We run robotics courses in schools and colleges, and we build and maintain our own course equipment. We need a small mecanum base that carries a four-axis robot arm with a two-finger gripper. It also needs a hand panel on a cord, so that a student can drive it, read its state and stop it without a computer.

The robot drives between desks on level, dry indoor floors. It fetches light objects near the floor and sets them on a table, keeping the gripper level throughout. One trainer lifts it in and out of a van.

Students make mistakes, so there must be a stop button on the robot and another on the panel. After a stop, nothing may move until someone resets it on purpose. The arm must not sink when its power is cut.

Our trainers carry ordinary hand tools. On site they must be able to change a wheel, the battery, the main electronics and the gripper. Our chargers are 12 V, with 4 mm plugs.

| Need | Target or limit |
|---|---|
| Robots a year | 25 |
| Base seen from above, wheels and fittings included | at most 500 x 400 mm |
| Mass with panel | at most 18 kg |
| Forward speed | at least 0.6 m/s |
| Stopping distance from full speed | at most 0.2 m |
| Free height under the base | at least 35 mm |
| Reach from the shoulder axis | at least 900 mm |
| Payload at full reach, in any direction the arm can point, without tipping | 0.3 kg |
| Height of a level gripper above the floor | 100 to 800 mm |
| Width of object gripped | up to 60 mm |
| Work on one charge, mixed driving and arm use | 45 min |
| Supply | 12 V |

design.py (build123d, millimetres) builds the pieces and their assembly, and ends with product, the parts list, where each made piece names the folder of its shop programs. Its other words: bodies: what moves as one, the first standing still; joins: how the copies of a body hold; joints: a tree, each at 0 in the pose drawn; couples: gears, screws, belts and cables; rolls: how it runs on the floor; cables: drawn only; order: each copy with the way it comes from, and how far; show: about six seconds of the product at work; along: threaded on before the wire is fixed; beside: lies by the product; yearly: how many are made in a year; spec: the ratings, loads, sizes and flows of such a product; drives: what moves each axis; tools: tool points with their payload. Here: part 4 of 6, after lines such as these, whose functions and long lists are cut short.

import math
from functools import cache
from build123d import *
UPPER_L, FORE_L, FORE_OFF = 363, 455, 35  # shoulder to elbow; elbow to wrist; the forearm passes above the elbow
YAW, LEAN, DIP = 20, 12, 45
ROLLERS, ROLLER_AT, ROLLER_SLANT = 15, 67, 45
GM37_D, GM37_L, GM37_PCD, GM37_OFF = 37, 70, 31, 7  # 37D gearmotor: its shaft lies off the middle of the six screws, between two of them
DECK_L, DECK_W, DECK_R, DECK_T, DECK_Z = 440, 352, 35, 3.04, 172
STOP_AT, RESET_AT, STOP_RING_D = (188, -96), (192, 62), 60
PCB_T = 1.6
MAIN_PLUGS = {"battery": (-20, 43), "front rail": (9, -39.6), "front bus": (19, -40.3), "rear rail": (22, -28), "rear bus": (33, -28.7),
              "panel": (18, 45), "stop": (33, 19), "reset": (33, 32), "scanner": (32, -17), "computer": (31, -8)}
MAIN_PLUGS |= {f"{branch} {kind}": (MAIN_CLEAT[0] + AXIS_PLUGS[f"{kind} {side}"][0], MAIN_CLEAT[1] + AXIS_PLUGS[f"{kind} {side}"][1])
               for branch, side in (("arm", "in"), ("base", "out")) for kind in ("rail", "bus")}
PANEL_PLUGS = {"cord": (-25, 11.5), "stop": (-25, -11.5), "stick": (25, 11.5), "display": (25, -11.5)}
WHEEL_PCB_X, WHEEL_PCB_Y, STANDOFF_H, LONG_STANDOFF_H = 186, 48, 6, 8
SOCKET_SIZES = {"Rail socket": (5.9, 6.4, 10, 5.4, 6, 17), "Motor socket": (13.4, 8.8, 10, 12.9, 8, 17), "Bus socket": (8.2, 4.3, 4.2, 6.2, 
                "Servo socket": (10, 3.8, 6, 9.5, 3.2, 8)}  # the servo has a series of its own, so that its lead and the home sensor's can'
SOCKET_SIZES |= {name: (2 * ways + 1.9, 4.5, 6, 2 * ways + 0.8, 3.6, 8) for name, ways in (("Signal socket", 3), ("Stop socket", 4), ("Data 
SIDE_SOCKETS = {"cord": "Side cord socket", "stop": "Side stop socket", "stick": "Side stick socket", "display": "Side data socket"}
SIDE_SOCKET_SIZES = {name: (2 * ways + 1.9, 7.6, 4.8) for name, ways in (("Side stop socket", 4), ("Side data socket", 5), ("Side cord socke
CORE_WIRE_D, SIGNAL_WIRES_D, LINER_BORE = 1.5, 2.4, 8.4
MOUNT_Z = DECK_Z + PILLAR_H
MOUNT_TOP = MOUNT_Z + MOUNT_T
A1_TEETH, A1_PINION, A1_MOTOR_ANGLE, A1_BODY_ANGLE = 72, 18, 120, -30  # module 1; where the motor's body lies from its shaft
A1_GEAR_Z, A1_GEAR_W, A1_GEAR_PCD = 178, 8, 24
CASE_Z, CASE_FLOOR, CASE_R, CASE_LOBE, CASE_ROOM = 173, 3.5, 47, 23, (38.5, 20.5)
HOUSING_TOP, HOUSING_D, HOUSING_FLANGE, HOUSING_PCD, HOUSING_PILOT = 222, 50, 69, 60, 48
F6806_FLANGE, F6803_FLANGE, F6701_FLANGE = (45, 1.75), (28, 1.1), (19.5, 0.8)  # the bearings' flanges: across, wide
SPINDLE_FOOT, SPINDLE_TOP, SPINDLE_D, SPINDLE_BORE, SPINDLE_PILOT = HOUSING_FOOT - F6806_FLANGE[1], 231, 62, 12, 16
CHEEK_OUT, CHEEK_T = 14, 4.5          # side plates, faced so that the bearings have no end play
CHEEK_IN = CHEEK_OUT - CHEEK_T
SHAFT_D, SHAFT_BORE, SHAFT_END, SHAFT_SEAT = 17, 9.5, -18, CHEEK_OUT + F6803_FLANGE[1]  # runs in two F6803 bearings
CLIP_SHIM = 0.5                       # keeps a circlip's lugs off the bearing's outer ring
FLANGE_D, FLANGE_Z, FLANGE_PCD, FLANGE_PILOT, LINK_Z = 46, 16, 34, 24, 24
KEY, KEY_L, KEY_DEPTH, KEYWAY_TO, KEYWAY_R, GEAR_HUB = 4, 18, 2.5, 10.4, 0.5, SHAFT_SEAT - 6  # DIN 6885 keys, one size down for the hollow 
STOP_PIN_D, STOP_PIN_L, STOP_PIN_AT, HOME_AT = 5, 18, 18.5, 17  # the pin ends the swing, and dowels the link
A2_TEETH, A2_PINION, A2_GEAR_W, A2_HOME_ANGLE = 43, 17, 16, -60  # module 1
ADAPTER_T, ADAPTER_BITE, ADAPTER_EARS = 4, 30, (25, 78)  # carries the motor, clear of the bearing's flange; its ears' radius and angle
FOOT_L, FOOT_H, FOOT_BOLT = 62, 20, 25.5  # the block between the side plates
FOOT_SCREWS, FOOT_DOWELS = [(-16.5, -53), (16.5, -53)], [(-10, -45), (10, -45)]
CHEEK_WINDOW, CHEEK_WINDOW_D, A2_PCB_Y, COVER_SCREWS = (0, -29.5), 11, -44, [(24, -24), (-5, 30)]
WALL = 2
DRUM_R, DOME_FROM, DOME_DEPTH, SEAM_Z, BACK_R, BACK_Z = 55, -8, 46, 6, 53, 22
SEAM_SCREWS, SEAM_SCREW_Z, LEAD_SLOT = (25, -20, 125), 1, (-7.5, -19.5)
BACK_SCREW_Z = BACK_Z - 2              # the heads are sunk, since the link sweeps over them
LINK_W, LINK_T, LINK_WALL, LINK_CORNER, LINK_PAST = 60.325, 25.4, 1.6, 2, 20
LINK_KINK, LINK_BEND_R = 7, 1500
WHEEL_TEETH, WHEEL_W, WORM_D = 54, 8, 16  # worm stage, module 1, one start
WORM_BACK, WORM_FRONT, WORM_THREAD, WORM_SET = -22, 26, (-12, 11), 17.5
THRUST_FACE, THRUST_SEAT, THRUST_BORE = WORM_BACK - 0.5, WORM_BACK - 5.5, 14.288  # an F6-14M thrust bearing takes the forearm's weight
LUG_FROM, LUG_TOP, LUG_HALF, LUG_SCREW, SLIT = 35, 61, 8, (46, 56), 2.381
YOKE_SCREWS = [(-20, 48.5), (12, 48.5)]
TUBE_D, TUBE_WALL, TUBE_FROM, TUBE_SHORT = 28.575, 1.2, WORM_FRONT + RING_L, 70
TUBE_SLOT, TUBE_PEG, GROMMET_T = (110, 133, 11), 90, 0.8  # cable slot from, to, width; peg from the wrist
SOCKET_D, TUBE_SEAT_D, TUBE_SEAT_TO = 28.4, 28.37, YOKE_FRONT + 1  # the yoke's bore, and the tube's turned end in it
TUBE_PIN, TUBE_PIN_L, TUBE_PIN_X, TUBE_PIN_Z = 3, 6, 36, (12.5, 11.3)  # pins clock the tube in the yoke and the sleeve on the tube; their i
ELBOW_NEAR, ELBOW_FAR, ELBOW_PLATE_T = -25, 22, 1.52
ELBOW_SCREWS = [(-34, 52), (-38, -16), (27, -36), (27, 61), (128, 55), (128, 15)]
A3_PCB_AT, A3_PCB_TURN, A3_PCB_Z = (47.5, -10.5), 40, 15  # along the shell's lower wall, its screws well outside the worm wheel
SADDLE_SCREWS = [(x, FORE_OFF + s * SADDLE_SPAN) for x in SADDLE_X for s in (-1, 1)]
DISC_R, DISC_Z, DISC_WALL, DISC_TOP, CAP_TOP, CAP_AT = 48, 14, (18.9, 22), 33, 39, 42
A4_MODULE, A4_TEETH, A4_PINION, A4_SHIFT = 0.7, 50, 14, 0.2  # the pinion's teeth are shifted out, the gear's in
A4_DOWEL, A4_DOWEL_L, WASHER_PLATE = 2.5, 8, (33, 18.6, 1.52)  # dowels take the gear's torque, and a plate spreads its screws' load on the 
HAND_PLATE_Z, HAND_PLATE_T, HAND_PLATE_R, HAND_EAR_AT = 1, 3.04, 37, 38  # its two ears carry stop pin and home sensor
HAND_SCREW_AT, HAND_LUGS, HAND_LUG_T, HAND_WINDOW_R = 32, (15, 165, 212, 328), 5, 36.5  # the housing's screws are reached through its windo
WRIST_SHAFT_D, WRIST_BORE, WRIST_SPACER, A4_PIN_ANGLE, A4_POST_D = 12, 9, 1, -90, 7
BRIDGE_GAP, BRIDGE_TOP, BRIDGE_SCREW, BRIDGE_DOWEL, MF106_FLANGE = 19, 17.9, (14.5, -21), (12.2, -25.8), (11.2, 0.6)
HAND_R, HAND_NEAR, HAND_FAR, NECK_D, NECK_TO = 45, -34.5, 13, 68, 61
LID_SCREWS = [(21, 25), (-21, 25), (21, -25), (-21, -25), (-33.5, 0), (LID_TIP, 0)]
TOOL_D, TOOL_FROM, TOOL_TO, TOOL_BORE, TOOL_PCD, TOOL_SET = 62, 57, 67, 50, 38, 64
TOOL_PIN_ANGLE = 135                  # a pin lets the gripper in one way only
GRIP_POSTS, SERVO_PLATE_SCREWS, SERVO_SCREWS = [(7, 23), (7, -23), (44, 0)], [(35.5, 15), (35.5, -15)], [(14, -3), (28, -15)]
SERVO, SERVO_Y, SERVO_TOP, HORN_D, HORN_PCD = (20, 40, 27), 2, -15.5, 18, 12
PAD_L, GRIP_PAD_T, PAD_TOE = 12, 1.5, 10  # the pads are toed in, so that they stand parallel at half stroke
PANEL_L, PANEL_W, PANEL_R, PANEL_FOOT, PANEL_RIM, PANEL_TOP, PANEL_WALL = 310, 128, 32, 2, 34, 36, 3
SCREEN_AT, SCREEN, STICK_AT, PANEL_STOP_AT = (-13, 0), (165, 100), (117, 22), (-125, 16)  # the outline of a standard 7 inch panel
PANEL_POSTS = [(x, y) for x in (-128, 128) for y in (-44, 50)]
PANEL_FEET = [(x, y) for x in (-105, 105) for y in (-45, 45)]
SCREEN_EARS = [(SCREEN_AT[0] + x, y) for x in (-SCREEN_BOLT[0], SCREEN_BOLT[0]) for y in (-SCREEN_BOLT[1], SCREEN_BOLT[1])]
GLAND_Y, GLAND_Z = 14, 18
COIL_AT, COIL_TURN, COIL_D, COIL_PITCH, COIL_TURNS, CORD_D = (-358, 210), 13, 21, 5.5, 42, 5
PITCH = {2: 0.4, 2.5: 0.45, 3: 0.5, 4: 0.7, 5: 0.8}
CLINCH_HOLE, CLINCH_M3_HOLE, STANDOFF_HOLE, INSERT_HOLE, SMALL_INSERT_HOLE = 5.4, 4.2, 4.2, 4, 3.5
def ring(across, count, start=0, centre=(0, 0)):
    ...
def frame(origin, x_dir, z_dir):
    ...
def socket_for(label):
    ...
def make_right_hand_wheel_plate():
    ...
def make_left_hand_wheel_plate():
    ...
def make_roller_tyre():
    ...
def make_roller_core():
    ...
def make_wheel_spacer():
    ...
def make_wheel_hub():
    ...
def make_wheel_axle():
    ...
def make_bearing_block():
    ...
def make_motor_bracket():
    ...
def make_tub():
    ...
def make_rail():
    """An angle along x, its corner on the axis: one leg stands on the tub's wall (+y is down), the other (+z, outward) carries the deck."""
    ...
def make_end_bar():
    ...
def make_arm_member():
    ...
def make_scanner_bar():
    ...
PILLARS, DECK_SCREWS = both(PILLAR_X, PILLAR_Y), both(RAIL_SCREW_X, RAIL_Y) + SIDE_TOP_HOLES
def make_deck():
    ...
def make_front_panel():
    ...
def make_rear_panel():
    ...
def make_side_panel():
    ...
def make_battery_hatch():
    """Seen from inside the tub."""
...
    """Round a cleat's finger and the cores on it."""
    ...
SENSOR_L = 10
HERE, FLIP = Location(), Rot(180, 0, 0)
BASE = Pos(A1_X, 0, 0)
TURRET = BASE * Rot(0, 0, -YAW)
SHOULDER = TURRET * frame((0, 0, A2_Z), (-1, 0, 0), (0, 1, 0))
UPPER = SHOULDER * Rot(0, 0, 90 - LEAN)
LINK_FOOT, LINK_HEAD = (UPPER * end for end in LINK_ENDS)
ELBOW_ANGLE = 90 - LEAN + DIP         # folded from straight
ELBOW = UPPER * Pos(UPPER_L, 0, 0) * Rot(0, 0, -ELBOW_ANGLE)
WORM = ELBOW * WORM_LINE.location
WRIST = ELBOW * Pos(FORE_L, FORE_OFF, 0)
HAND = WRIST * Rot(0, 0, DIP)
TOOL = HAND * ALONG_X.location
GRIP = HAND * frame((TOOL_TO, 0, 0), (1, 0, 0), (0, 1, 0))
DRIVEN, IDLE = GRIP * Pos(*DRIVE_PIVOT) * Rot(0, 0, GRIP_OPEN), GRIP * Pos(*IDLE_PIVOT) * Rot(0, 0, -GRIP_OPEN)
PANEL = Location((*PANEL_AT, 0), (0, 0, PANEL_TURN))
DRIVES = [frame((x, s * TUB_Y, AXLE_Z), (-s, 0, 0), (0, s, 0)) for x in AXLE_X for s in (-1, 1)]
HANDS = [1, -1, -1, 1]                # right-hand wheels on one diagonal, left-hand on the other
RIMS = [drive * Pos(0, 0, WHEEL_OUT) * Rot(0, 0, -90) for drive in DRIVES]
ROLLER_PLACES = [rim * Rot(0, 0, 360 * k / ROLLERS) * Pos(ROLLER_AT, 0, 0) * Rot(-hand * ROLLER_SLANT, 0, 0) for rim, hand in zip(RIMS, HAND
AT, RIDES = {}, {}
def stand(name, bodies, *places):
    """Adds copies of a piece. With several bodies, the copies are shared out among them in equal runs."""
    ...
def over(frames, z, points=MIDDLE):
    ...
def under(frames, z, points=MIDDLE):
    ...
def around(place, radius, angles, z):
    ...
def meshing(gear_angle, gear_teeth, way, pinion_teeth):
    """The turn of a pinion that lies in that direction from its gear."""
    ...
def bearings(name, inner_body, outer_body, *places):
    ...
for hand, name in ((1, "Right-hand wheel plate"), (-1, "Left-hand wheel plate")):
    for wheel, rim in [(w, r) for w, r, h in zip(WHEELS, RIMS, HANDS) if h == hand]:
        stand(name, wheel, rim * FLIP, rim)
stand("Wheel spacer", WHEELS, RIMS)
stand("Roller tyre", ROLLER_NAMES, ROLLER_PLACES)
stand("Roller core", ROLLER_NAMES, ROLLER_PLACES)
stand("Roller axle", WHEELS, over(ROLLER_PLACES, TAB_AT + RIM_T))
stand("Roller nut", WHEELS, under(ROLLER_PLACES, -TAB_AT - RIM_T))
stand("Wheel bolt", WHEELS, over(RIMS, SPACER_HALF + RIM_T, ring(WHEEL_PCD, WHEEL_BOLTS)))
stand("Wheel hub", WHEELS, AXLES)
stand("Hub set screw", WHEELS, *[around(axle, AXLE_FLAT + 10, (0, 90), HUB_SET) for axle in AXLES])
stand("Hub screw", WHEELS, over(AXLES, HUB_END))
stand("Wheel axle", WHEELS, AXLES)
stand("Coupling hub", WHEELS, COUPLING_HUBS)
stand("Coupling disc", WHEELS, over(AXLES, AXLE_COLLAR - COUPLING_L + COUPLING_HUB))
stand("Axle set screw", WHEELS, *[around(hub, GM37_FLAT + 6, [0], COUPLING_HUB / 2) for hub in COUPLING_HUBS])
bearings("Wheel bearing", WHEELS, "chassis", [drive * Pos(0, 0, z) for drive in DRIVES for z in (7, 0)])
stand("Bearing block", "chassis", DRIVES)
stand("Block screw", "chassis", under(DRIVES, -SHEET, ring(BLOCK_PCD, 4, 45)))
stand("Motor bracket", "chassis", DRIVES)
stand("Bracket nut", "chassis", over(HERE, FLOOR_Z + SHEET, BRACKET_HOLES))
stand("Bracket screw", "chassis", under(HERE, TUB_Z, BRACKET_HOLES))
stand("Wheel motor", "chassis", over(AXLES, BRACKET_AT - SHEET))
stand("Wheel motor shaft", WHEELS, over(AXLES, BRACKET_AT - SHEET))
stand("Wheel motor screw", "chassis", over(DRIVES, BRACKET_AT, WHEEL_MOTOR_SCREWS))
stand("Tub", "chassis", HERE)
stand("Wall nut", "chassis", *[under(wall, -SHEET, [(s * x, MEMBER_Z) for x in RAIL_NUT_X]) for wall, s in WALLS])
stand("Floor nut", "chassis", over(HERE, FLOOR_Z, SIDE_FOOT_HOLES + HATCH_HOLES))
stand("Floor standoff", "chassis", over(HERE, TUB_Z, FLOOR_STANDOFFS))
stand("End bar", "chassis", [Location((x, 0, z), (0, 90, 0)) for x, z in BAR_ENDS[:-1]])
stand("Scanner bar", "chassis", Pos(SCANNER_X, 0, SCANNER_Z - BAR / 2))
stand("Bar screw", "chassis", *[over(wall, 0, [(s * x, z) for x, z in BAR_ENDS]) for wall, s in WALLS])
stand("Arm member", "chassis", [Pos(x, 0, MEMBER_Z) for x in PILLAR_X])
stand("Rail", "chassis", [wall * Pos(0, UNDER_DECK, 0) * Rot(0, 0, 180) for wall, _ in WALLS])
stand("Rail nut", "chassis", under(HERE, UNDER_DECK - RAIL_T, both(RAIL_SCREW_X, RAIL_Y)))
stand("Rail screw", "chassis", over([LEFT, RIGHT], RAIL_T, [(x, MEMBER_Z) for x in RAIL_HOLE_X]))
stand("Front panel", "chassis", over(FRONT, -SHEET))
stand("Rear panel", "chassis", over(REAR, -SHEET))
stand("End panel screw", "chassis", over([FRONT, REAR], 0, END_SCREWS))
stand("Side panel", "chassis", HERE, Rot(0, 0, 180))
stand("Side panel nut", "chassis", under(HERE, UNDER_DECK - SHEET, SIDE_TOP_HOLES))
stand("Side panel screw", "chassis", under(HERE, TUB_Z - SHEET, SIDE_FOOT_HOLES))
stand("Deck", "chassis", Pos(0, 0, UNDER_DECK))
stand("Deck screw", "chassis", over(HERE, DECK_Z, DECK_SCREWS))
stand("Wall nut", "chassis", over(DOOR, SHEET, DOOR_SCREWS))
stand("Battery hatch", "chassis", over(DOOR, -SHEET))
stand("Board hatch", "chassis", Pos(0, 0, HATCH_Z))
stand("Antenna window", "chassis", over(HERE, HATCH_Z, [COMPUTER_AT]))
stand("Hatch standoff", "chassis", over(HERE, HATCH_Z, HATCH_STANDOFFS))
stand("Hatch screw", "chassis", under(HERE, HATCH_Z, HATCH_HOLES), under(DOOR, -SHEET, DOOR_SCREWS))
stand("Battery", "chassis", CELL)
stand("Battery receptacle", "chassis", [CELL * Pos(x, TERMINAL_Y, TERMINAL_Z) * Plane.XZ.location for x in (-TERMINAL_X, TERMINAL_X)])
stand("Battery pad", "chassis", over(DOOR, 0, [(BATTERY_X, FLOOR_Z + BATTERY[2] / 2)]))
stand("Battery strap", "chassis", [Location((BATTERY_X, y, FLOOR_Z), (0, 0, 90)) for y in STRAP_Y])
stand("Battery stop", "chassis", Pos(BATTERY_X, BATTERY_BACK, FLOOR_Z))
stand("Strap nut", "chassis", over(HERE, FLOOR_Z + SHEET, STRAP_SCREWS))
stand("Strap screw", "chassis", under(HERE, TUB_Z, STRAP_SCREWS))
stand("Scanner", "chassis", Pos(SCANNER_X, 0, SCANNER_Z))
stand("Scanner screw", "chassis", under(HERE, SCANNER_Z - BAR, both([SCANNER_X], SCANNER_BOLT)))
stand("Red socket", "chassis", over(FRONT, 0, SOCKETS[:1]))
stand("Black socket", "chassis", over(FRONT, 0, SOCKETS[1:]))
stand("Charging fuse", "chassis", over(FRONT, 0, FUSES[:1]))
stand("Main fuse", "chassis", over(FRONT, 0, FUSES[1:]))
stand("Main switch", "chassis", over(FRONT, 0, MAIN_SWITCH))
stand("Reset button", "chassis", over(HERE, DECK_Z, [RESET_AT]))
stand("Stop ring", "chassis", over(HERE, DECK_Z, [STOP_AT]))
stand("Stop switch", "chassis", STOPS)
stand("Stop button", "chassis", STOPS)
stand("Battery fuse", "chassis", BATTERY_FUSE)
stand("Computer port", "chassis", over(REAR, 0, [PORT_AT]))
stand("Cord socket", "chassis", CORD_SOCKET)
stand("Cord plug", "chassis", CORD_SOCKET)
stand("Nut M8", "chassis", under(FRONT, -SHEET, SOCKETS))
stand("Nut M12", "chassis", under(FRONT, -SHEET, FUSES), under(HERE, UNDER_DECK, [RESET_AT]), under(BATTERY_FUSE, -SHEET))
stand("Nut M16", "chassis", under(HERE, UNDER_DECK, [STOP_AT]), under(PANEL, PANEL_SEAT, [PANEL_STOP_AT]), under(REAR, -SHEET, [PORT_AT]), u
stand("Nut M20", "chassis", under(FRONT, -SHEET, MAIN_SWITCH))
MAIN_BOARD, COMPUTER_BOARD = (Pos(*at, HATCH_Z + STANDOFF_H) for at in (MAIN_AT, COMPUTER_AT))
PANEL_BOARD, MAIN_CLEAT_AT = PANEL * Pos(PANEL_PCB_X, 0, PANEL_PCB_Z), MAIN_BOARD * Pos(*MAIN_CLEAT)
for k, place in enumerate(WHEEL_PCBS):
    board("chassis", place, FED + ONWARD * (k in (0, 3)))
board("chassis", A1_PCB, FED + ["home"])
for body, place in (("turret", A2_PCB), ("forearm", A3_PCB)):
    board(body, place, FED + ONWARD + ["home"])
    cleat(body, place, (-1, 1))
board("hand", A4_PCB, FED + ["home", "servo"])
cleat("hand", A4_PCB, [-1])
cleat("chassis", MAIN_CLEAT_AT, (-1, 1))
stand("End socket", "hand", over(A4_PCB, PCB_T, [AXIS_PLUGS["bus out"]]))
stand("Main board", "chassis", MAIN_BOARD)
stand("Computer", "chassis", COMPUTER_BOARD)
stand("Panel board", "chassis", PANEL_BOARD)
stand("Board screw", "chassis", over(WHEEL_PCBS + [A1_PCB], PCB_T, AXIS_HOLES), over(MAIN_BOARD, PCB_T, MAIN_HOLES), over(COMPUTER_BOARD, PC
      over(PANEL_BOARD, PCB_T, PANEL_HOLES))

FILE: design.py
for label, at in MAIN_PLUGS.items():
    stand(socket_for(label), "chassis", over(MAIN_BOARD, PCB_T, [at]))
for label, (x, y) in PANEL_PLUGS.items():
    stand(SIDE_SOCKETS[label], "chassis", PANEL_BOARD * Pos(x, y, PCB_T) * Rot(0, 0, 180 * (x < 0)))

# A1
A1_MOTOR = BASE * Pos(*A1_MOTOR_AT, CASE_Z)
A1_ROTOR = A1_MOTOR * Rot(0, 0, meshing(-YAW, A1_TEETH, A1_MOTOR_ANGLE, A1_PINION))
stand("Pillar", "chassis", over(HERE, DECK_Z, PILLARS))
stand("Mount plate", "chassis", over(BASE, MOUNT_Z))
stand("Mount bolt", "chassis", over(HERE, MOUNT_TOP, PILLARS))
stand("Mount standoff", "chassis", under(BASE, MOUNT_TOP, A1_PCB_HOLES))
stand("Spindle housing", "chassis", BASE)
stand("Housing screw", "chassis", over(BASE, MOUNT_TOP + 5, ring(HOUSING_PCD, 4, 45)))
bearings("Spindle bearing", "turret", "chassis", over(BASE, SPINDLE_FOOT), under(BASE, SPINDLE_SEAT))
stand("Gear case", "chassis", BASE)
stand("Case dowel", "chassis", under(BASE, MOUNT_TOP, CASE_DOWEL_AT))
stand("Case screw", "chassis", under(BASE, CASE_Z, CASE_SCREW_AT))
stand("Base motor", "chassis", A1_MOTOR * Rot(0, 0, A1_BODY_ANGLE))
stand("Base motor shaft", "base pinion", A1_ROTOR)
stand("Base motor screw", "chassis", over(BASE, CASE_Z + CASE_FLOOR, A1_MOTOR_SCREWS))
stand("Base pinion", "base pinion", over(A1_ROTOR, A1_PINION_Z - CASE_Z))
bearings("Base pinion bearing", "base pinion", "chassis", over(BASE, MOUNT_Z, [A1_MOTOR_AT]))
stand("Spindle", "turret", TURRET)
stand("Base gear", "turret", TURRET)
stand("Spindle liner", "turret", TURRET)
stand("Base gear screw", "turret", under(TURRET, A1_GEAR_Z, A1_GEAR_SCREWS))
stand("Base stop pin", "turret", under(TURRET, A1_GEAR_TOP, [A1_PIN]))
stand("Magnet", "turret", under(TURRET, A1_GEAR_Z + 2, [A1_MAGNET]))
stand("Home sensor", "chassis", under(BASE, A1_GEAR_Z - 1, [A1_SENSOR]))

# A2, and what A3 shares with it
A2_MOTOR = SHOULDER * Pos(*A2_MOTOR_AT, -CHEEK_OUT - ADAPTER_T)
A2_ROTOR = A2_MOTOR * Rot(0, 0, meshing(90 - LEAN - LINK_KINK / 2, A2_TEETH, 180, A2_PINION))
JOINTS = [LINK_FOOT, LINK_HEAD]
stand("Shoulder block", "turret", SHOULDER)
stand("Shoulder bolt", "turret", over(TURRET, SPINDLE_TOP + FOOT_H, FOOT_BOLTS))
stand("Shoulder dowel", "turret", over(SHOULDER, -CHEEK_OUT, FOOT_DOWELS))
stand("Shoulder plate", "turret", over(SHOULDER, -CHEEK_OUT), over(SHOULDER, CHEEK_IN))
stand("Shoulder plate screw", "turret", under(SHOULDER, -CHEEK_OUT, FOOT_SCREWS), over(SHOULDER, CHEEK_OUT, FOOT_SCREWS))
stand("Shoulder standoff", "turret", under(SHOULDER, -CHEEK_IN, A2_PCB_HOLES))
stand("Shoulder cable bush", "turret", over(SHOULDER, -CHEEK_OUT, [CHEEK_WINDOW]))
stand("Motor adapter", "turret", A2_MOTOR)
stand("Shoulder motor", "turret", A2_MOTOR)
stand("Shoulder motor shaft", "shoulder pinion", A2_ROTOR)
stand("Shoulder motor screw", "turret", over(A2_MOTOR, ADAPTER_T, GM42_SCREWS))
stand("Adapter screw", "turret", under(A2_MOTOR, 0, ADAPTER_EAR_AT))
stand("Shoulder pinion", "shoulder pinion", over(A2_ROTOR, CHEEK_OUT + ADAPTER_T - A2_GEAR_W / 2 - 0.5))
bearings("Pinion bearing", "shoulder pinion", "turret", over(SHOULDER, CHEEK_IN, [A2_MOTOR_AT]))
stand("Home sensor", "turret", under(SHOULDER, -A2_GEAR_W / 2 - 0.8, [A2_SENSOR]))
stand("Shoulder dome", "turret", SHOULDER)
stand("Shoulder back", "turret", SHOULDER)
stand("Shoulder insert", "turret", around(SHOULDER, LUG_R - 0.1, SEAM_SCREWS, SEAM_SCREW_Z))
stand("Dome screw", "turret", around(SHOULDER, DRUM_R - 0.4, SEAM_SCREWS, SEAM_SCREW_Z))
stand("Back screw", "turret", over(SHOULDER, BACK_SCREW_Z, COVER_SCREWS))
for joint, body in ((SHOULDER, "turret"), (ELBOW, "forearm")):
    bearings("Joint bearing", "upper arm", body, over(joint, -SHAFT_SEAT), under(joint, SHAFT_SEAT))
stand("Joint shaft", "upper arm", JOINTS)
stand("Joint key", "upper arm", LINK_FOOT, LINK_FOOT * Rot(0, 0, 180), LINK_HEAD)
stand("Joint liner", "upper arm", JOINTS)
stand("Joint shim", "upper arm", [LINK_HEAD * Pos(0, 0, z) for z in (-GEAR_BOSS, GEAR_HUB)])
stand("Clip shim", "upper arm", under(JOINTS, -SHAFT_SEAT))
stand("Joint circlip", "upper arm", under(JOINTS, CLIP_SEAT))
stand("Stop pin", "upper arm", over(JOINTS, CHEEK_IN + 0.4, [(STOP_PIN_AT, 0)]))
stand("Shoulder gear", "upper arm", LINK_FOOT)
stand("Worm wheel", "upper arm", LINK_HEAD)

stand("Magnet", "upper arm", under(LINK_FOOT, 2 - A2_GEAR_W / 2, [A2_MAGNET]), under(LINK_HEAD, -WHEEL_W / 2, [A3_MAGNET]))
stand("Upper link", "upper arm", UPPER)
stand("Link plug", "upper arm", JOINTS)
stand("Link sleeve", "upper arm", over(JOINTS, LINK_Z + LINK_WALL, FLANGE_SCREWS))
stand("Link washer", "upper arm", over(JOINTS, LINK_Z + LINK_T, FLANGE_SCREWS))
stand("Link screw", "upper arm", over(JOINTS, LINK_Z + LINK_T + 0.8, FLANGE_SCREWS))

# A3
WORM_ROTOR = WORM * Rot(0, 0, (180 + LINK_KINK / 2 + ELBOW_ANGLE - 90) * WHEEL_TEETH % 360)
stand("Elbow yoke", "forearm", ELBOW)
stand("Worm", "worm", WORM_ROTOR)
stand("Worm set screw", "worm", around(WORM_ROTOR, 1.5 + 4, [0], WORM_SET))
bearings("Worm end bearing", "worm", "forearm", over(WORM, WORM_BACK))
stand("Thrust bearing housing washer", "forearm", over(WORM, THRUST_SEAT))
stand("Thrust bearing shaft washer", "worm", over(WORM, THRUST_SEAT))
bearings("Worm neck bearing", "worm", "forearm", over(WORM, WORM_FRONT - 5))
stand("Motor ring", "forearm", over(WORM, WORM_FRONT))
stand("Elbow motor", "forearm", under(WORM, TUBE_FROM))
stand("Elbow motor shaft", "worm", under(WORM_ROTOR, TUBE_FROM))
stand("Elbow motor screw", "forearm", under(WORM, WORM_FRONT + 2.4, RING_SCREWS))
stand("Ring set screw", "forearm", under(ELBOW, -(SOCKET_D - 0.05) / 2 - 3, [RING_SET]))
stand("Home sensor", "forearm", under(ELBOW, -WHEEL_W / 2 - 2.8, [A3_SENSOR]))
stand("Tube clamp screw", "forearm", under(ELBOW, -LUG_HALF, [LUG_SCREW]))
stand("Elbow shell", "forearm", ELBOW)
stand("Shell screw", "forearm", over(ELBOW, ELBOW_FAR, YOKE_SCREWS))
stand("Elbow insert", "forearm", under(ELBOW, ELBOW_SEAT, ELBOW_SCREWS), under(ELBOW, 0.5, SADDLE_SCREWS))
stand("Board insert", "forearm", under(ELBOW, A3_PCB_Z, A3_PCB_HOLES))
stand("Saddle cap", "forearm", ELBOW)
stand("Elbow plate", "forearm", over(ELBOW, ELBOW_NEAR))
stand("Elbow plate screw", "forearm", under(ELBOW, ELBOW_NEAR, ELBOW_SCREWS))
stand("Saddle screw", "forearm", under(ELBOW, ELBOW_NEAR, SADDLE_SCREWS))
stand("Forearm tube", "forearm", ELBOW * Pos(0, FORE_OFF, 0))
stand("Yoke pin", "forearm", over(ELBOW, TUBE_PIN_Z[0], [YOKE_PIN]))
stand("Slot grommet", "forearm", ELBOW * Pos(0, FORE_OFF, 0))

# A4
A4_MOTOR = HAND * Pos(*A4_MOTOR_AT, HAND_PLATE_Z)
A4_ROTOR = A4_MOTOR * Rot(0, 0, meshing(-DIP, A4_TEETH, -90, A4_PINION))
stand("Wrist sleeve", "forearm", WRIST)
stand("Sleeve clamp", "forearm", WRIST)
stand("Sleeve pin", "forearm", over(WRIST, TUBE_PIN_Z[1], [(-TUBE_PEG, 0)]))
stand("Sleeve insert", "forearm", under(WRIST, 0.4, CLAMP_SCREWS), over(WRIST, DISC_TOP, CAP_SCREWS))
stand("Sleeve clamp screw", "forearm", under(WRIST, -6, CLAMP_SCREWS))
stand("Wrist cap", "forearm", WRIST)
stand("Wrist cap screw", "forearm", over(WRIST, CAP_TOP - WALL, CAP_SCREWS))
stand("Wrist gear", "forearm", WRIST)
stand("Wrist gear dowel", "forearm", over(WRIST, A4_DOWEL_Z, A4_GEAR_DOWELS))
stand("Washer plate", "forearm", over(WRIST, DISC_WALL[1]))
stand("Wrist gear screw", "forearm", over(WRIST, DISC_WALL[1] + WASHER_PLATE[2], A4_GEAR_SCREWS))
stand("Magnet", "forearm", under(WRIST, A4_POST_Z + 2, [A4_MAGNET]))
stand("Wrist stop pin", "hand", over(HAND, HAND_PLATE_Z, [A4_PIN]))
bearings("Wrist bearing", "hand", "forearm", over(WRIST, A4_SEATS[0]), under(WRIST, A4_SEATS[1]))
stand("Wrist shaft", "hand", HAND)
stand("Wrist cable liner", "hand", HAND)
stand("Wrist nut", "hand", under(HAND, HAND_PLATE_Z))
stand("Wrist spacer", "hand", over(HAND, A4_SEATS[1]))
stand("Wrist clip", "hand", over(HAND, WRIST_CLIP_Z))
stand("Hand plate", "hand", over(HAND, HAND_PLATE_Z))
stand("Hand plate nut", "hand", over(HAND, HAND_PLATE_TOP, HAND_SCREWS))
stand("Hand housing screw", "hand", under(HAND, HAND_PLATE_Z - HAND_LUG_T, HAND_SCREWS))
stand("Hand standoff", "hand", under(HAND, HAND_PLATE_TOP, A4_PCB_HOLES))
stand("Wrist motor", "hand", A4_MOTOR)
stand("Wrist motor shaft", "wrist pinion", A4_ROTOR)
stand("Wrist motor screw", "hand", over(HAND, HAND_PLATE_TOP, A4_MOTOR_SCREWS))
stand("Wrist pinion", "wrist pinion", over(A4_ROTOR, A4_PINION_Z - HAND_PLATE_Z))
bearings("Wrist pinion bearing", "wrist pinion", "hand", over(HAND, A4_JOURNAL_Z, [A4_MOTOR_AT]))
stand("Pinion bridge", "hand", HAND)
stand("Bridge dowel", "hand", over(HAND, HAND_PLATE_Z, BRIDGE_DOWELS))
stand("Bridge screw", "hand", under(HAND, HAND_PLATE_Z, BRIDGE_SCREWS))
stand("Home sensor", "hand", under(HAND, A4_POST_Z - 1, [A4_SENSOR]))
stand("Hand housing", "hand", HAND)
stand("Hand insert", "hand", under(HAND, HAND_NEAR, LID_SCREWS), over(TOOL, TOOL_FROM, TOOL_SCREWS))
stand("Hand lid", "hand", HAND)
stand("Hand lid screw", "hand", under(HAND, LID_FACE, LID_SCREWS))
stand("Tool flange", "hand", TOOL)
stand("Tool flange screw", "hand", over(TOOL, TOOL_FROM + 2, TOOL_SCREWS))
stand("Tool set screw", "hand", around(TOOL, DIMPLE_R + 8, range(0, 360, 90), TOOL_SET))
stand("Tool pin", "hand", around(TOOL, TOOL_D / 2 - 8, [TOOL_PIN_ANGLE], TOOL_SET))

# gripper
stand("Gripper body", "hand", GRIP)
stand("Gripper lid", "hand", GRIP)
stand("Gripper insert", "hand", over(GRIP, 0, GRIP_POSTS), over(GRIP, SERVO_TOP, SERVO_PLATE_SCREWS))
stand("Gripper lid screw", "hand", over(GRIP, 16, GRIP_POSTS))
stand("Servo", "hand", GRIP)
stand("Servo horn", "driven finger", DRIVEN)
stand("Servo plate", "hand", over(GRIP, SERVO_TOP))
stand("Servo screw", "hand", over(GRIP, SERVO_PLATE_TOP, SERVO_SCREWS))
stand("Servo plate screw", "hand", over(GRIP, SERVO_PLATE_TOP, SERVO_PLATE_SCREWS))
stand("Finger pin", "hand", over(GRIP, SERVO_TOP, [IDLE_PIVOT]))
stand("Driven finger", "driven finger", DRIVEN)
stand("Horn screw", "driven finger", over(DRIVEN, HORN_SEAT, HORN_SCREWS))
stand("Idle finger", "idle finger", IDLE)
stand("Finger pad", ["driven finger", "idle finger"],
      [finger * Pos(PAD_MIDDLE[0], s * PAD_MIDDLE[1], 0) * Rot(0, 0, -s * PAD_TOE) * Rot(s * 90, 0, 0) for finger, s in ((DRIVEN, 1), (IDLE, -1))])

# hand panel
GLAND = PANEL * frame((-PANEL_L / 2, GLAND_Y, GLAND_Z), (0, 1, 0), (-1, 0, 0))
COIL = Location((*COIL_AT, COIL_D / 2), (0, 0, COIL_TURN)) * Rot(0, 90, 0) * Rot(0, 0, 135)
stand("Panel base", "chassis", PANEL)
stand("Panel top", "chassis", PANEL)
stand("Panel foot", "chassis", over(PANEL, PANEL_FOOT + 1, PANEL_FEET))
stand("Panel insert", "chassis", under(PANEL, PANEL_POST_Z, PANEL_POSTS))
stand("Display insert", "chassis", under(PANEL, SCREEN_EAR_Z, SCREEN_EARS))
stand("Board insert", "chassis", over(PANEL, PANEL_PCB_Z, PANEL_PCB_HOLES))
stand("Panel screw", "chassis", under(PANEL, PANEL_POST_Z - 4, PANEL_POSTS))
stand("Display", "chassis", PANEL)
stand("Display screw", "chassis", under(PANEL, SCREEN_EAR_Z - PCB_T, SCREEN_EARS))
stand("Joystick", "chassis", over(PANEL, PANEL_TOP, [STICK_AT]))
stand("Joystick lever", "chassis", over(PANEL, PANEL_TOP, [STICK_AT]))
stand("Nut M36", "chassis", under(PANEL, PANEL_SEAT, [STICK_AT]))
stand("Cord gland", "chassis", GLAND)
stand("Nut M12", "chassis", under(GLAND, -PANEL_WALL - 0.7))
stand("Coiled cord", "chassis", COIL)


def copies(name, piece):
    return [place * piece for place in AT[name]]


if __name__ == "__main__":
    clinch_nut, insert, small_insert = stack([(7.9, 0, 2), (CLINCH_HOLE, -0.9, 0)], 4), stack([(INSERT_HOLE, -4, 0)], 3), stack([(SMALL_INSERT_HOLE, -4, 0)], 2.5)
    b608, b688, b6801, b6700, mf106 = bearing(8, 22, 7), bearing(8, 16, 5), bearing(12, 21, 5), bearing(10, 15, 4), bearing(6, 10, 3, MF106_FLANGE)
    f6806, f6803, f6701, thrust = bearing(30, 42, 7, F6806_FLANGE), bearing(17, 26, 5, F6803_FLANGE), bearing(12, 18, 4, F6701_FLANGE), thrust_bearing()
    gm37, gm42, gm22, braked, servo = gearmotor(*GM37, GM37_OFF), gearmotor(*GM42), gearmotor(*GM22), gearmotor(*GM22_BRAKED), gripper_servo()
    assembly = Compound(children=[
        *copies("Right-hand wheel plate", make_right_hand_wheel_plate()),  # Right-hand wheel plate
        *copies("Left-hand wheel plate", make_left_hand_wheel_plate()),  # Left-hand wheel plate
        *copies("Wheel spacer", make_wheel_spacer()),  # Wheel spacer
        *copies("Roller tyre", make_roller_tyre()),  # Roller tyre
        *copies("Roller core", make_roller_core()),  # Roller core
        *copies("Wheel hub", make_wheel_hub()),  # Wheel hub
        *copies("Wheel axle", make_wheel_axle()),  # Wheel axle
        *copies("Bearing block", make_bearing_block()),  # Bearing block
        *copies("Motor bracket", make_motor_bracket()),  # Motor bracket
        *copies("Tub", make_tub()),  # Tub
        *copies("End bar", make_end_bar()),  # End bar
        *copies("Scanner bar", make_scanner_bar()),  # Scanner bar
        *copies("Arm member", make_arm_member()),  # Arm member
        *copies("Rail", make_rail()),  # Rail
        *copies("Front panel", make_front_panel()),  # Front panel
        *copies("Rear panel", make_rear_panel()),  # Rear panel
        *copies("Side panel", make_side_panel()),  # Side panel
        *copies("Deck", make_deck()),  # Deck
        *copies("Battery hatch", make_battery_hatch()),  # Battery hatch
        *copies("Board hatch", make_board_hatch()),  # Board hatch
        *copies("Antenna window", make_antenna_window()),  # Antenna window
        *copies("Battery strap", make_battery_strap()),  # Battery strap
        *copies("Battery stop", make_battery_stop()),  # Battery stop
        *copies("Battery pad", make_battery_pad()),  # Battery pad
        *copies("Axis board", make_axis_board()),  # Axis board
        *copies("Main board", make_main_board()),  # Main board
        *copies("Panel board", make_panel_board()),  # Panel board
        *copies("Cable cleat", make_cable_cleat()),  # Cable cleat
        *copies("Pillar", make_pillar()),  # Pillar
        *copies("Mount plate", make_mount_plate()),  # Mount plate
        *copies("Spindle housing", make_spindle_housing()),  # Spindle housing
        *copies("Gear case", make_gear_case()),  # Gear case
        *copies("Base pinion", make_base_pinion()),  # Base pinion
        *copies("Spindle", make_spindle()),  # Spindle
        *copies("Spindle liner", make_spindle_liner()),  # Spindle liner
        *copies("Base gear", make_base_gear()),  # Base gear
        *copies("Shoulder block", make_shoulder_block()),  # Shoulder block
        *copies("Shoulder plate", make_shoulder_plate()),  # Shoulder plate
        *copies("Motor adapter", make_motor_adapter()),  # Motor adapter
        *copies("Shoulder pinion", make_shoulder_pinion()),  # Shoulder pinion
        *copies("Shoulder gear", make_shoulder_gear()),  # Shoulder gear
        *copies("Shoulder dome", make_shoulder_dome()),  # Shoulder dome
        *copies("Shoulder back", make_shoulder_back()),  # Shoulder back
        *copies("Joint shaft", make_joint_shaft()),  # Joint shaft
        *copies("Upper link", make_upper_link()),  # Upper link
        *copies("Link plug", make_link_plug()),  # Link plug
        *copies("Link sleeve", make_link_sleeve()),  # Link sleeve
        *copies("Elbow yoke", make_elbow_yoke()),  # Elbow yoke
        *copies("Worm", make_worm()),  # Worm
        *copies("Motor ring", make_motor_ring()),  # Motor ring
        *copies("Elbow shell", make_elbow_shell()),  # Elbow shell
        *copies("Saddle cap", make_saddle_cap()),  # Saddle cap
        *copies("Elbow plate", make_elbow_plate()),  # Elbow plate
        *copies("Forearm tube", make_forearm_tube()),  # Forearm tube
        *copies("Wrist sleeve", make_wrist_sleeve()),  # Wrist sleeve
        *copies("Sleeve clamp", make_sleeve_clamp()),  # Sleeve clamp
        *copies("Wrist cap", make_wrist_cap()),  # Wrist cap
        *copies("Wrist gear", make_wrist_gear()),  # Wrist gear
        *copies("Wrist shaft", make_wrist_shaft()),  # Wrist shaft
        *copies("Washer plate", make_washer_plate()),  # Washer plate
        *copies("Pinion bridge", make_pinion_bridge()),  # Pinion bridge
        *copies("Hand plate", make_hand_plate()),  # Hand plate
        *copies("Wrist pinion", make_wrist_pinion()),  # Wrist pinion
        *copies("Hand housing", make_hand_housing()),  # Hand housing
        *copies("Hand lid", make_hand_lid()),  # Hand lid
        *copies("Tool flange", make_tool_flange()),  # Tool flange
        *copies("Gripper body", make_gripper_body()),  # Gripper body
        *copies("Gripper lid", make_gripper_lid()),  # Gripper lid
        *copies("Servo plate", make_servo_plate()),  # Servo plate
        *copies("Driven finger", make_driven_finger()),  # Driven finger
        *copies("Idle finger", make_idle_finger()),  # Idle finger
        *copies("Finger pad", make_finger_pad()),  # Finger pad
        *copies("Panel base", make_panel_base()),  # Panel base
        *copies("Panel top", make_panel_top()),  # Panel top
        *copies("Roller axle", cap_screw(4, 60)),  # Roller axle
        *copies("Wheel bolt", button_screw(4, 40)),  # Wheel bolt
        *copies("Hub set screw", set_screw(4, 10)),  # Hub set screw
        *copies("Hub screw", button_screw(4, 25)),  # Hub screw
        *copies("Axle set screw", set_screw(4, 6)),  # Axle set screw
        *copies("Block screw", button_screw(4, 12)),  # Block screw
        *copies("Bracket screw", button_screw(4, 8)),  # Bracket screw
        *copies("Wheel motor screw", button_screw(3, 6)),  # Wheel motor screw
        *copies("Bar screw", button_screw(4, 10)),  # Bar screw
        *copies("Rail screw", button_screw(4, 12)),  # Rail screw
        *copies("End panel screw", button_screw(4, 10)),  # End panel screw
        *copies("Side panel screw", button_screw(4, 8)),  # Side panel screw
        *copies("Deck screw", sunk_screw(4, 8)),  # Deck screw
        *copies("Strap screw", button_screw(4, 8)),  # Strap screw
        *copies("Hatch screw", button_screw(4, 8)),  # Hatch screw
        *copies("Scanner screw", cap_screw(3, 14)),  # Scanner screw
        *copies("Board screw", cap_screw(2.5, 5)),  # Board screw
        *copies("Cleat screw", cap_screw(2.5, 12)),  # Cleat screw
        *copies("Mount bolt", button_screw(5, 35)),  # Mount bolt
        *copies("Housing screw", cap_screw(4, 10)),  # Housing screw
        *copies("Case screw", button_screw(3, 18)),  # Case screw
        *copies("Base motor screw", sunk_screw(3, 8)),  # Base motor screw
        *copies("Base gear screw", cap_screw(3, 16)),  # Base gear screw
        *copies("Shoulder bolt", button_screw(5, 25)),  # Shoulder bolt
        *copies("Shoulder plate screw", button_screw(4, 12)),  # Shoulder plate screw
        *copies("Shoulder motor screw", sunk_screw(4, 10)),  # Shoulder motor screw
        *copies("Adapter screw", cap_screw(4, 10)),  # Adapter screw
        *copies("Dome screw", button_screw(3, 6)),  # Dome screw
        *copies("Back screw", button_screw(3, 10)),  # Back screw
        *copies("Link screw", button_screw(4, 35)),  # Link screw
        *copies("Worm set screw", set_screw(3, 4)),  # Worm set screw
        *copies("Elbow motor screw", cap_screw(2, 6)),  # Elbow motor screw
        *copies("Ring set screw", set_screw(2.5, 3)),  # Ring set screw
        *copies("Tube clamp screw", cap_screw(4, 16)),  # Tube clamp screw
        *copies("Shell screw", button_screw(3, 10)),  # Shell screw
        *copies("Elbow plate screw", button_screw(3, 6)),  # Elbow plate screw
        *copies("Saddle screw", cap_screw(3, 30)),  # Saddle screw
        *copies("Sleeve clamp screw", button_screw(3, 10)),  # Sleeve clamp screw
        *copies("Wrist cap screw", button_screw(3, 8)),  # Wrist cap screw
        *copies("Wrist gear screw", cap_screw(2.5, 10)),  # Wrist gear screw
        *copies("Hand housing screw", cap_screw(3, 10)),  # Hand housing screw
        *copies("Bridge screw", button_screw(3, 10)),  # Bridge screw
        *copies("Wrist motor screw", cap_screw(2, 6)),  # Wrist motor screw
        *copies("Hand lid screw", sunk_screw(3, 8)),  # Hand lid screw
        *copies("Tool flange screw", button_screw(3, 6)),  # Tool flange screw
        *copies("Tool set screw", set_screw(3, 8)),  # Tool set screw
        *copies("Gripper lid screw", cap_screw(3, 20)),  # Gripper lid screw
        *copies("Servo screw", button_screw(2.5, 6)),  # Servo screw
        *copies("Servo plate screw", button_screw(3, 8)),  # Servo plate screw
        *copies("Horn screw", cap_screw(2.5, 16)),  # Horn screw
        *copies("Panel screw", cap_screw(3, 8)),  # Panel screw
        *copies("Display screw", button_screw(2.5, 6)),  # Display screw
        *copies("Roller nut", lock_nut()),  # Roller nut
        *copies("Bracket nut", clinch_nut),  # Bracket nut
        *copies("Wall nut", clinch_nut),  # Wall nut
        *copies("Floor nut", clinch_nut),  # Floor nut
        *copies("Rail nut", clinch_nut),  # Rail nut
        *copies("Side panel nut", clinch_nut),  # Side panel nut
        *copies("Strap nut", clinch_nut),  # Strap nut
        *copies("Hand plate nut", stack([(6.3, 0, 1.5), (CLINCH_M3_HOLE, -0.9, 0)], 3)),  # Hand plate nut
        *copies("Floor standoff", stack([(STANDOFF_HOLE, 0, 6)], 2.5)),  # Floor standoff
        *copies("Hatch standoff", stack([(STANDOFF_HOLE, 0, 6)], 2.5)),  # Hatch standoff
        *copies("Mount standoff", stack([(STANDOFF_HOLE, 0, LONG_STANDOFF_H)], 2.5)),  # Mount standoff
        *copies("Shoulder standoff", stack([(STANDOFF_HOLE, 0, LONG_STANDOFF_H)], 2.5)),  # Shoulder standoff
        *copies("Hand standoff", stack([(STANDOFF_HOLE, 0, 6)], 2.5)),  # Hand standoff
        *copies("Shoulder insert", insert),  # Shoulder insert
        *copies("Elbow insert", insert),  # Elbow insert
        *copies("Sleeve insert", insert),  # Sleeve insert
        *copies("Hand insert", insert),  # Hand insert
        *copies("Gripper insert", insert),  # Gripper insert
        *copies("Panel insert", insert),  # Panel insert
        *copies("Board insert", small_insert),  # Board insert
        *copies("Display insert", small_insert),  # Display insert
        *copies("Case dowel", pin(3, 10)),  # Case dowel
        *copies("Shoulder dowel", pin(3, 28)),  # Shoulder dowel
        *copies("Base stop pin", pin(4, 12)),  # Base stop pin
        *copies("Wrist stop pin", pin(4, 12)),  # Wrist stop pin
        *copies("Tool pin", pin(3, 8)),  # Tool pin
        *copies("Yoke pin", pin(TUBE_PIN, TUBE_PIN_L)),  # Yoke pin
        *copies("Sleeve pin", pin(TUBE_PIN, TUBE_PIN_L)),  # Sleeve pin
        *copies("Wrist gear dowel", pin(A4_DOWEL, A4_DOWEL_L)),  # Wrist gear dowel
        *copies("Bridge dowel", pin(A4_DOWEL, A4_DOWEL_L)),  # Bridge dowel

        *copies("Stop pin", pin(STOP_PIN_D, STOP_PIN_L)),  # Stop pin
        *copies("Finger pin", pin(4, 30)),  # Finger pin
        *copies("Magnet", pin(3, 2)),  # Magnet
        *copies("Link washer", stack([(9, 0, 0.8)], 4.3)),  # Link washer
        *copies("Wrist nut", nut(WRIST_SHAFT_D, 14, 3)),  # Wrist nut
        *copies("Wrist spacer", stack([(14, 0, WRIST_SPACER)], WRIST_SHAFT_D + 0.1)),  # Wrist spacer
        *copies("Wrist clip", circlip(WRIST_GROOVE[0], 15, 1, 1.5)),  # Wrist clip
        *copies("Panel foot", stack([(10, -1, 0), (8.6, -3, -1)])),  # Panel foot
        *copies("Shoulder cable bush", stack([(CHEEK_WINDOW_D + 3, -1, 0), (CHEEK_WINDOW_D - 0.3, 0, CHEEK_T)], 9)),  # Shoulder cable bush
        *copies("Wrist cable liner", stack([(WRIST_BORE - 0.06, WRIST_SHAFT_END - 0.5, WRIST_SHAFT_TOP), (11, WRIST_SHAFT_TOP, WRIST_SHAFT_TOP + 0.5)], LINER_BORE - 0.2)),  # Wrist cable liner
        *copies("Joint liner", stack([(SHAFT_BORE - 0.1, SHAFT_END - 0.5, LINK_Z + 1), (10.4, LINK_Z + 1, LINK_Z + 2)], LINER_BORE)),  # Joint liner
        *copies("Slot grommet", slot_grommet()),  # Slot grommet
        *copies("Cable tie", cable_tie()),  # Cable tie
        *copies("Coupling hub", coupling_hub()),  # Coupling hub
        *copies("Coupling disc", coupling_disc()),  # Coupling disc
        *copies("Worm wheel", worm_wheel()),  # Worm wheel
        *copies("Joint key", parallel_key()),  # Joint key
        *copies("Joint shim", stack([(SHIM_D, 0, 1)], SHAFT_D + 0.1)),  # Joint shim
        *copies("Clip shim", stack([(SHIM_D, 0, CLIP_SHIM)], SHAFT_D + 0.1)),  # Clip shim
        *copies("Joint circlip", circlip(CLIP_GROOVE[0], 19.9, 1, 2)),  # Joint circlip
        *copies("Wheel bearing inner ring", b608[0]),  # Wheel bearing inner ring
        *copies("Wheel bearing outer ring", b608[1]),  # Wheel bearing outer ring
        *copies("Worm end bearing inner ring", b688[0]),  # Worm end bearing inner ring
        *copies("Worm end bearing outer ring", b688[1]),  # Worm end bearing outer ring
        *copies("Thrust bearing housing washer", thrust[0]),  # Thrust bearing housing washer
        *copies("Thrust bearing shaft washer", thrust[1]),  # Thrust bearing shaft washer
        *copies("Worm neck bearing inner ring", b6801[0]),  # Worm neck bearing inner ring
        *copies("Worm neck bearing outer ring", b6801[1]),  # Worm neck bearing outer ring
        *copies("Pinion bearing inner ring", b6801[0]),  # Pinion bearing inner ring
        *copies("Pinion bearing outer ring", b6801[1]),  # Pinion bearing outer ring
        *copies("Base pinion bearing inner ring", b6700[0]),  # Base pinion bearing inner ring
        *copies("Base pinion bearing outer ring", b6700[1]),  # Base pinion bearing outer ring
        *copies("Wrist pinion bearing inner ring", mf106[0]),  # Wrist pinion bearing inner ring
        *copies("Wrist pinion bearing outer ring", mf106[1]),  # Wrist pinion bearing outer ring
        *copies("Spindle bearing inner ring", f6806[0]),  # Spindle bearing inner ring
        *copies("Spindle bearing outer ring", f6806[1]),  # Spindle bearing outer ring
        *copies("Joint bearing inner ring", f6803[0]),  # Joint bearing inner ring
        *copies("Joint bearing outer ring", f6803[1]),  # Joint bearing outer ring
        *copies("Wrist bearing inner ring", f6701[0]),  # Wrist bearing inner ring
        *copies("Wrist bearing outer ring", f6701[1]),  # Wrist bearing outer ring
        *copies("Wheel motor", gm37[0]),  # Wheel motor
        *copies("Wheel motor shaft", gm37[1]),  # Wheel motor shaft
        *copies("Base motor", gm37[0]),  # Base motor
        *copies("Base motor shaft", gm37[1]),  # Base motor shaft
        *copies("Shoulder motor", gm42[0]),  # Shoulder motor
        *copies("Shoulder motor shaft", gm42[1]),  # Shoulder motor shaft
        *copies("Elbow motor", gm22[0]),  # Elbow motor
        *copies("Elbow motor shaft", gm22[1]),  # Elbow motor shaft
        *copies("Wrist motor", braked[0]),  # Wrist motor
        *copies("Wrist motor shaft", braked[1]),  # Wrist motor shaft
        *copies("Servo", servo[0]),  # Servo
        *copies("Servo horn", servo[1]),  # Servo horn
        *copies("Home sensor", stack([(4, 0, SENSOR_L)])),  # Home sensor
        *copies("Battery", battery()),  # Battery
        *copies("Battery receptacle", receptacle()),  # Battery receptacle
        *copies("Computer", computer()),  # Computer
        *copies("Scanner", scanner()),  # Scanner
        *copies("Red socket", fitting(SOCKET_FRONT, 8, FITTING_DEPTH, [0])),  # Red socket
        *copies("Black socket", fitting(SOCKET_FRONT, 8, FITTING_DEPTH, [0])),  # Black socket
        *copies("Charging fuse", fitting(FUSE_FRONT, 12, FITTING_DEPTH)),  # Charging fuse
        *copies("Main fuse", fitting(FUSE_FRONT, 12, FITTING_DEPTH)),  # Main fuse
        *copies("Battery fuse", fitting(FUSE_FRONT, 12, FUSE_DEPTH)),  # Battery fuse
        *copies("Main switch", fitting(SWITCH_FRONT, 20, FITTING_DEPTH)),  # Main switch
        *copies("Reset button", fitting(RESET_FRONT, 12, FITTING_DEPTH)),  # Reset button
        *copies("Stop ring", stack([(STOP_RING_D, 0, 1.5)], 16.3)),  # Stop ring
        *copies("Stop switch", fitting(STOP_FRONT, 16, STOP_DEPTH, STOP_TAGS)),  # Stop switch
        *copies("Stop button", stop_cap()),  # Stop button
        *copies("Computer port", fitting(PORT_FRONT, 16, FITTING_DEPTH, [0])),  # Computer port
        *copies("Cord socket", fitting(PORT_FRONT, 16, 12, [0])),  # Cord socket
        *copies("Cord plug", stack([(11.9, -9, 2), (17, 2, 22), (10, 22, 32)])),  # Cord plug
        *copies("Joystick", fitting(STICK_FRONT, 36, STOP_DEPTH, [0])),  # Joystick
        *copies("Joystick lever", stick()),  # Joystick lever
        *copies("Display", display()),  # Display
        *copies("Cord gland", gland()),  # Cord gland
        *copies("Coiled cord", coil()),  # Coiled cord
        *copies("Bus socket", socket("Bus socket")),  # Bus socket
        *copies("End socket", socket("Bus socket")),  # End socket
        *copies("Motor socket", socket("Motor socket")),  # Motor socket
        *copies("Signal socket", socket("Signal socket")),  # Signal socket
        *copies("Stop socket", socket("Stop socket")),  # Stop socket
        *copies("Data socket", socket("Data socket")),  # Data socket
        *copies("Power socket", socket("Power socket")),  # Power socket
        *copies("Rail socket", socket("Rail socket")),  # Rail socket
        *copies("Computer socket", socket("Computer socket")),  # Computer socket
        *copies("Panel socket", socket("Panel socket")),  # Panel socket
        *copies("Servo socket", socket("Servo socket")),  # Servo socket
        *copies("Side cord socket", side_socket("Side cord socket")),  # Side cord socket
        *copies("Side data socket", side_socket("Side data socket")),  # Side data socket
        *copies("Side stop socket", side_socket("Side stop socket")),  # Side stop socket
        *copies("Side stick socket", side_socket("Side stick socket")),  # Side stick socket
        *copies("Nut M8", nut(8, 11, 2.5)),  # Nut M8
        *copies("Nut M12", nut(12, 15, 4)),  # Nut M12
        *copies("Nut M16", nut(16, 19, 3)),  # Nut M16
        *copies("Nut M20", nut(20, 24, 3)),  # Nut M20
        *copies("Nut M36", nut(36, 41, 4)),  # Nut M36
    ])


# ================================================================ the product
ALUMINIUM, ALUMINIUM_SHEET, GEAR_STEEL = "aluminium 6061-T6", "aluminium 5052-H32", "alloy steel 42CrMo4"
WHITE, BLUE, BLACK = "#e6e6e2 plastic", "#336690 paint", "#1e2020 paint"
WHEEL_MOTOR = "DC gear motor 37D 12 V 24 W 70:1 with encoder"
BASE_MOTOR = "DC gear motor 37D 12 V 8 W 100:1 with encoder"
SHOULDER_MOTOR = "flat brushless motor 42 mm 12 V 30 W with Hall sensors, brake and three-stage planetary gearhead 216:1"
ELBOW_MOTOR = "coreless DC motor 22 mm 12 V 23 W with encoder and planetary gearhead 26:1"
WRIST_MOTOR = "flat brushless motor 22 mm 12 V 5 W with Hall sensors, 10 mN m brake and three-stage planetary gearhead 150:1 on ball bearings, 1.2 N m, 100 N radial"
THRUST_BEARING = "thrust ball bearing F6-14M 6x14x5"
GRIP_SERVO = "low-profile brushless bus servo 12 V 4 N m with current control, thermal cut-out, aluminium case and horn"
STOP_SWITCH, CORD_CONNECTOR, JOYSTICK = "emergency stop switch 16 mm, 2 NC, 3 A", "round connector M16, 6-way", "three-axis Hall joystick 3.3 V"


def made(folder, material, finish, **more):
    return {"folder": folder, "material": material, "finish": finish, **more}


def unit(name, finish, material, grams, **more):
    return {"bought": name, "finish": finish, "material": material, "grams": grams, **more}


def thread(male, d, pitch, z0, z1, at=(0, 0)):
    return [{"male": male, "d": d, "pitch": pitch, "from": [*at, z0], "to": [*at, z1]}]


def face_threads(d, depth, places, face=0):
    return [t for at in places for t in thread(False, d, PITCH[d], face, face - depth, at)]


def point(place, x=0, y=0, z=0):
    return [round(v, 3) for v in (place * Pos(x, y, z)).position]


def way(place, x=0, y=0, z=1):
    return [round(v, 6) for v in (place * Pos(x, y, z)).position - place.position]


def place_of(copy):
    name, _, number = copy.rpartition("-")
    return AT[name][int(number) - 1]


def of(name, *numbers):
    """The names of a piece's copies: those with these numbers, or all."""
    return [f"{name}-{n}" for n in numbers or range(1, len(AT[name]) + 1)]


def share(name, k, parts=4):
    """The k-th of equal shares of a piece's copies."""
    count = len(AT[name]) // parts
    return of(name)[k * count:(k + 1) * count]


def put(items, place, x=0, y=0, z=1, travel=60):
    """One step: these come from that direction of the frame."""
    return [{"put": [items] if isinstance(items, str) else items, "from": way(place, x, y, z), "travel": travel}]


def drive_in(items, travel=14, z=1):
    """Screws, nuts and inserts, each along its own axis; those that lie alike in one step."""
    steps = {}
    for copy in items:
        steps.setdefault(tuple(round(v, 4) + 0 for v in way(place_of(copy), z=z)), []).append(copy)
    return [step for alike in steps.values() for step in put(alike, place_of(alike[0]), z=z, travel=travel)]


def group(name, first, *steps):
    return [{"group": name, "steps": [{"put": [first] if isinstance(first, str) else first}, *[step for part in steps for step in part]]}]


def rings(name, n):
    return [f"{name} inner ring-{n}", f"{name} outer ring-{n}"]


def sockets_on(place):
    names = [copy for name in [*SOCKET_SIZES, "End socket", *SIDE_SOCKET_SIZES] for copy in of(name)]
    local = {copy: (place.inverse() * place_of(copy)).position for copy in names}
    return [copy for copy, p in local.items() if abs(p.Z - PCB_T) < 0.01 and math.hypot(p.X, p.Y) < (60 if place is MAIN_BOARD else 30)]


def fit_board(copy, travel=30):
    place = place_of(copy)
    return group(copy.lower(), copy, put(sockets_on(place), place, travel=12)) + put("@" + copy.lower(), place, travel=travel)


def fit_cleat(n):
    return drive_in(of("Cable cleat", n), 26) + drive_in(of("Cleat screw", 2 * n - 1, 2 * n))


def tie(*numbers):
    """The cores are plugged in, and tied to their cleat."""
    return [{"put": of("Cable tie", *numbers), "in_place": "tied"}]


def axis_board(n, travel=30):
    """The boards of shoulder, elbow and wrist are held by their cleats' screws."""
    return fit_board(f"Axis board-{n}", travel) + (fit_cleat(n - 5) if n > 5 else drive_in(of("Board screw", 2 * n - 1, 2 * n), 8))


def wheel_drive(k):
    n, drive = k + 1, DRIVES[k]
    hub = lambda j: put(f"Coupling hub-{j}", place_of(f"Coupling hub-{j}"), travel=12) + drive_in(of("Axle set screw", j), 8)
    return [*group(f"block {n}", f"Bearing block-{n}", *[put(rings("Wheel bearing", 2 * k + j), drive, z=-1, travel=18) for j in (1, 2)]),
            *put(f"@block {n}", drive, travel=20), *drive_in(share("Block screw", k)), *put(f"Wheel axle-{n}", drive, z=-1, travel=40),
            *hub(2 * n - 1), *put(f"Coupling disc-{n}", drive, z=-1, travel=6),
            *group(f"motor {n}", f"Motor bracket-{n}", drive_in(share("Bracket nut", k), 5), put([f"Wheel motor-{n}", f"Wheel motor shaft-{n}"], drive, z=-1, travel=25),
                   drive_in(share("Wheel motor screw", k), 8), hub(2 * n)),
            {"put": [f"@motor {n}"], "path": [way(drive, z=-5), [0, 0, 130]]}, *drive_in(share("Bracket screw", k)),
            *put(f"Wheel hub-{n}", drive, travel=25), *drive_in(share("Hub set screw", k)), *drive_in(of("Hub screw", n), 28)]


def wheel(k):
    n, rim = k + 1, RIMS[k]
    plates = share("Right-hand wheel plate" if HANDS[k] > 0 else "Left-hand wheel plate", k // 2, 2)
    rollers = [[*group(f"roller {j}", f"Roller core-{j}", put(f"Roller tyre-{j}", ROLLER_PLACES[j - 1], travel=52)), *put(f"@roller {j}", ROLLER_PLACES[j - 1], 1, 0, 0, 20),
                *drive_in(of("Roller axle", j), 62), *drive_in(of("Roller nut", j), 8)] for j in range(k * ROLLERS + 1, n * ROLLERS + 1)]
    return [*group(f"wheel {n}", plates[0], put(f"Wheel spacer-{n}", rim, travel=20), put(plates[1], rim, travel=20), *rollers),
            *put(f"@wheel {n}", rim, travel=45), *drive_in(share("Wheel bolt", k), 42)]


def shaft_set(n, *more):
    """A joint's shaft with its stop pin, liner and far bearing."""
    return group(f"shaft {n}", f"Joint shaft-{n}", drive_in(of("Stop pin", n), 16), drive_in(of("Joint liner", n), 46),
                 put(rings("Joint bearing", 2 * n), JOINTS[n - 1], z=-1, travel=35), *more)


def keys(*numbers):
    return [step for key in of("Joint key", *numbers) for step in put(key, place_of(key), 1, 0, 0, 6)]
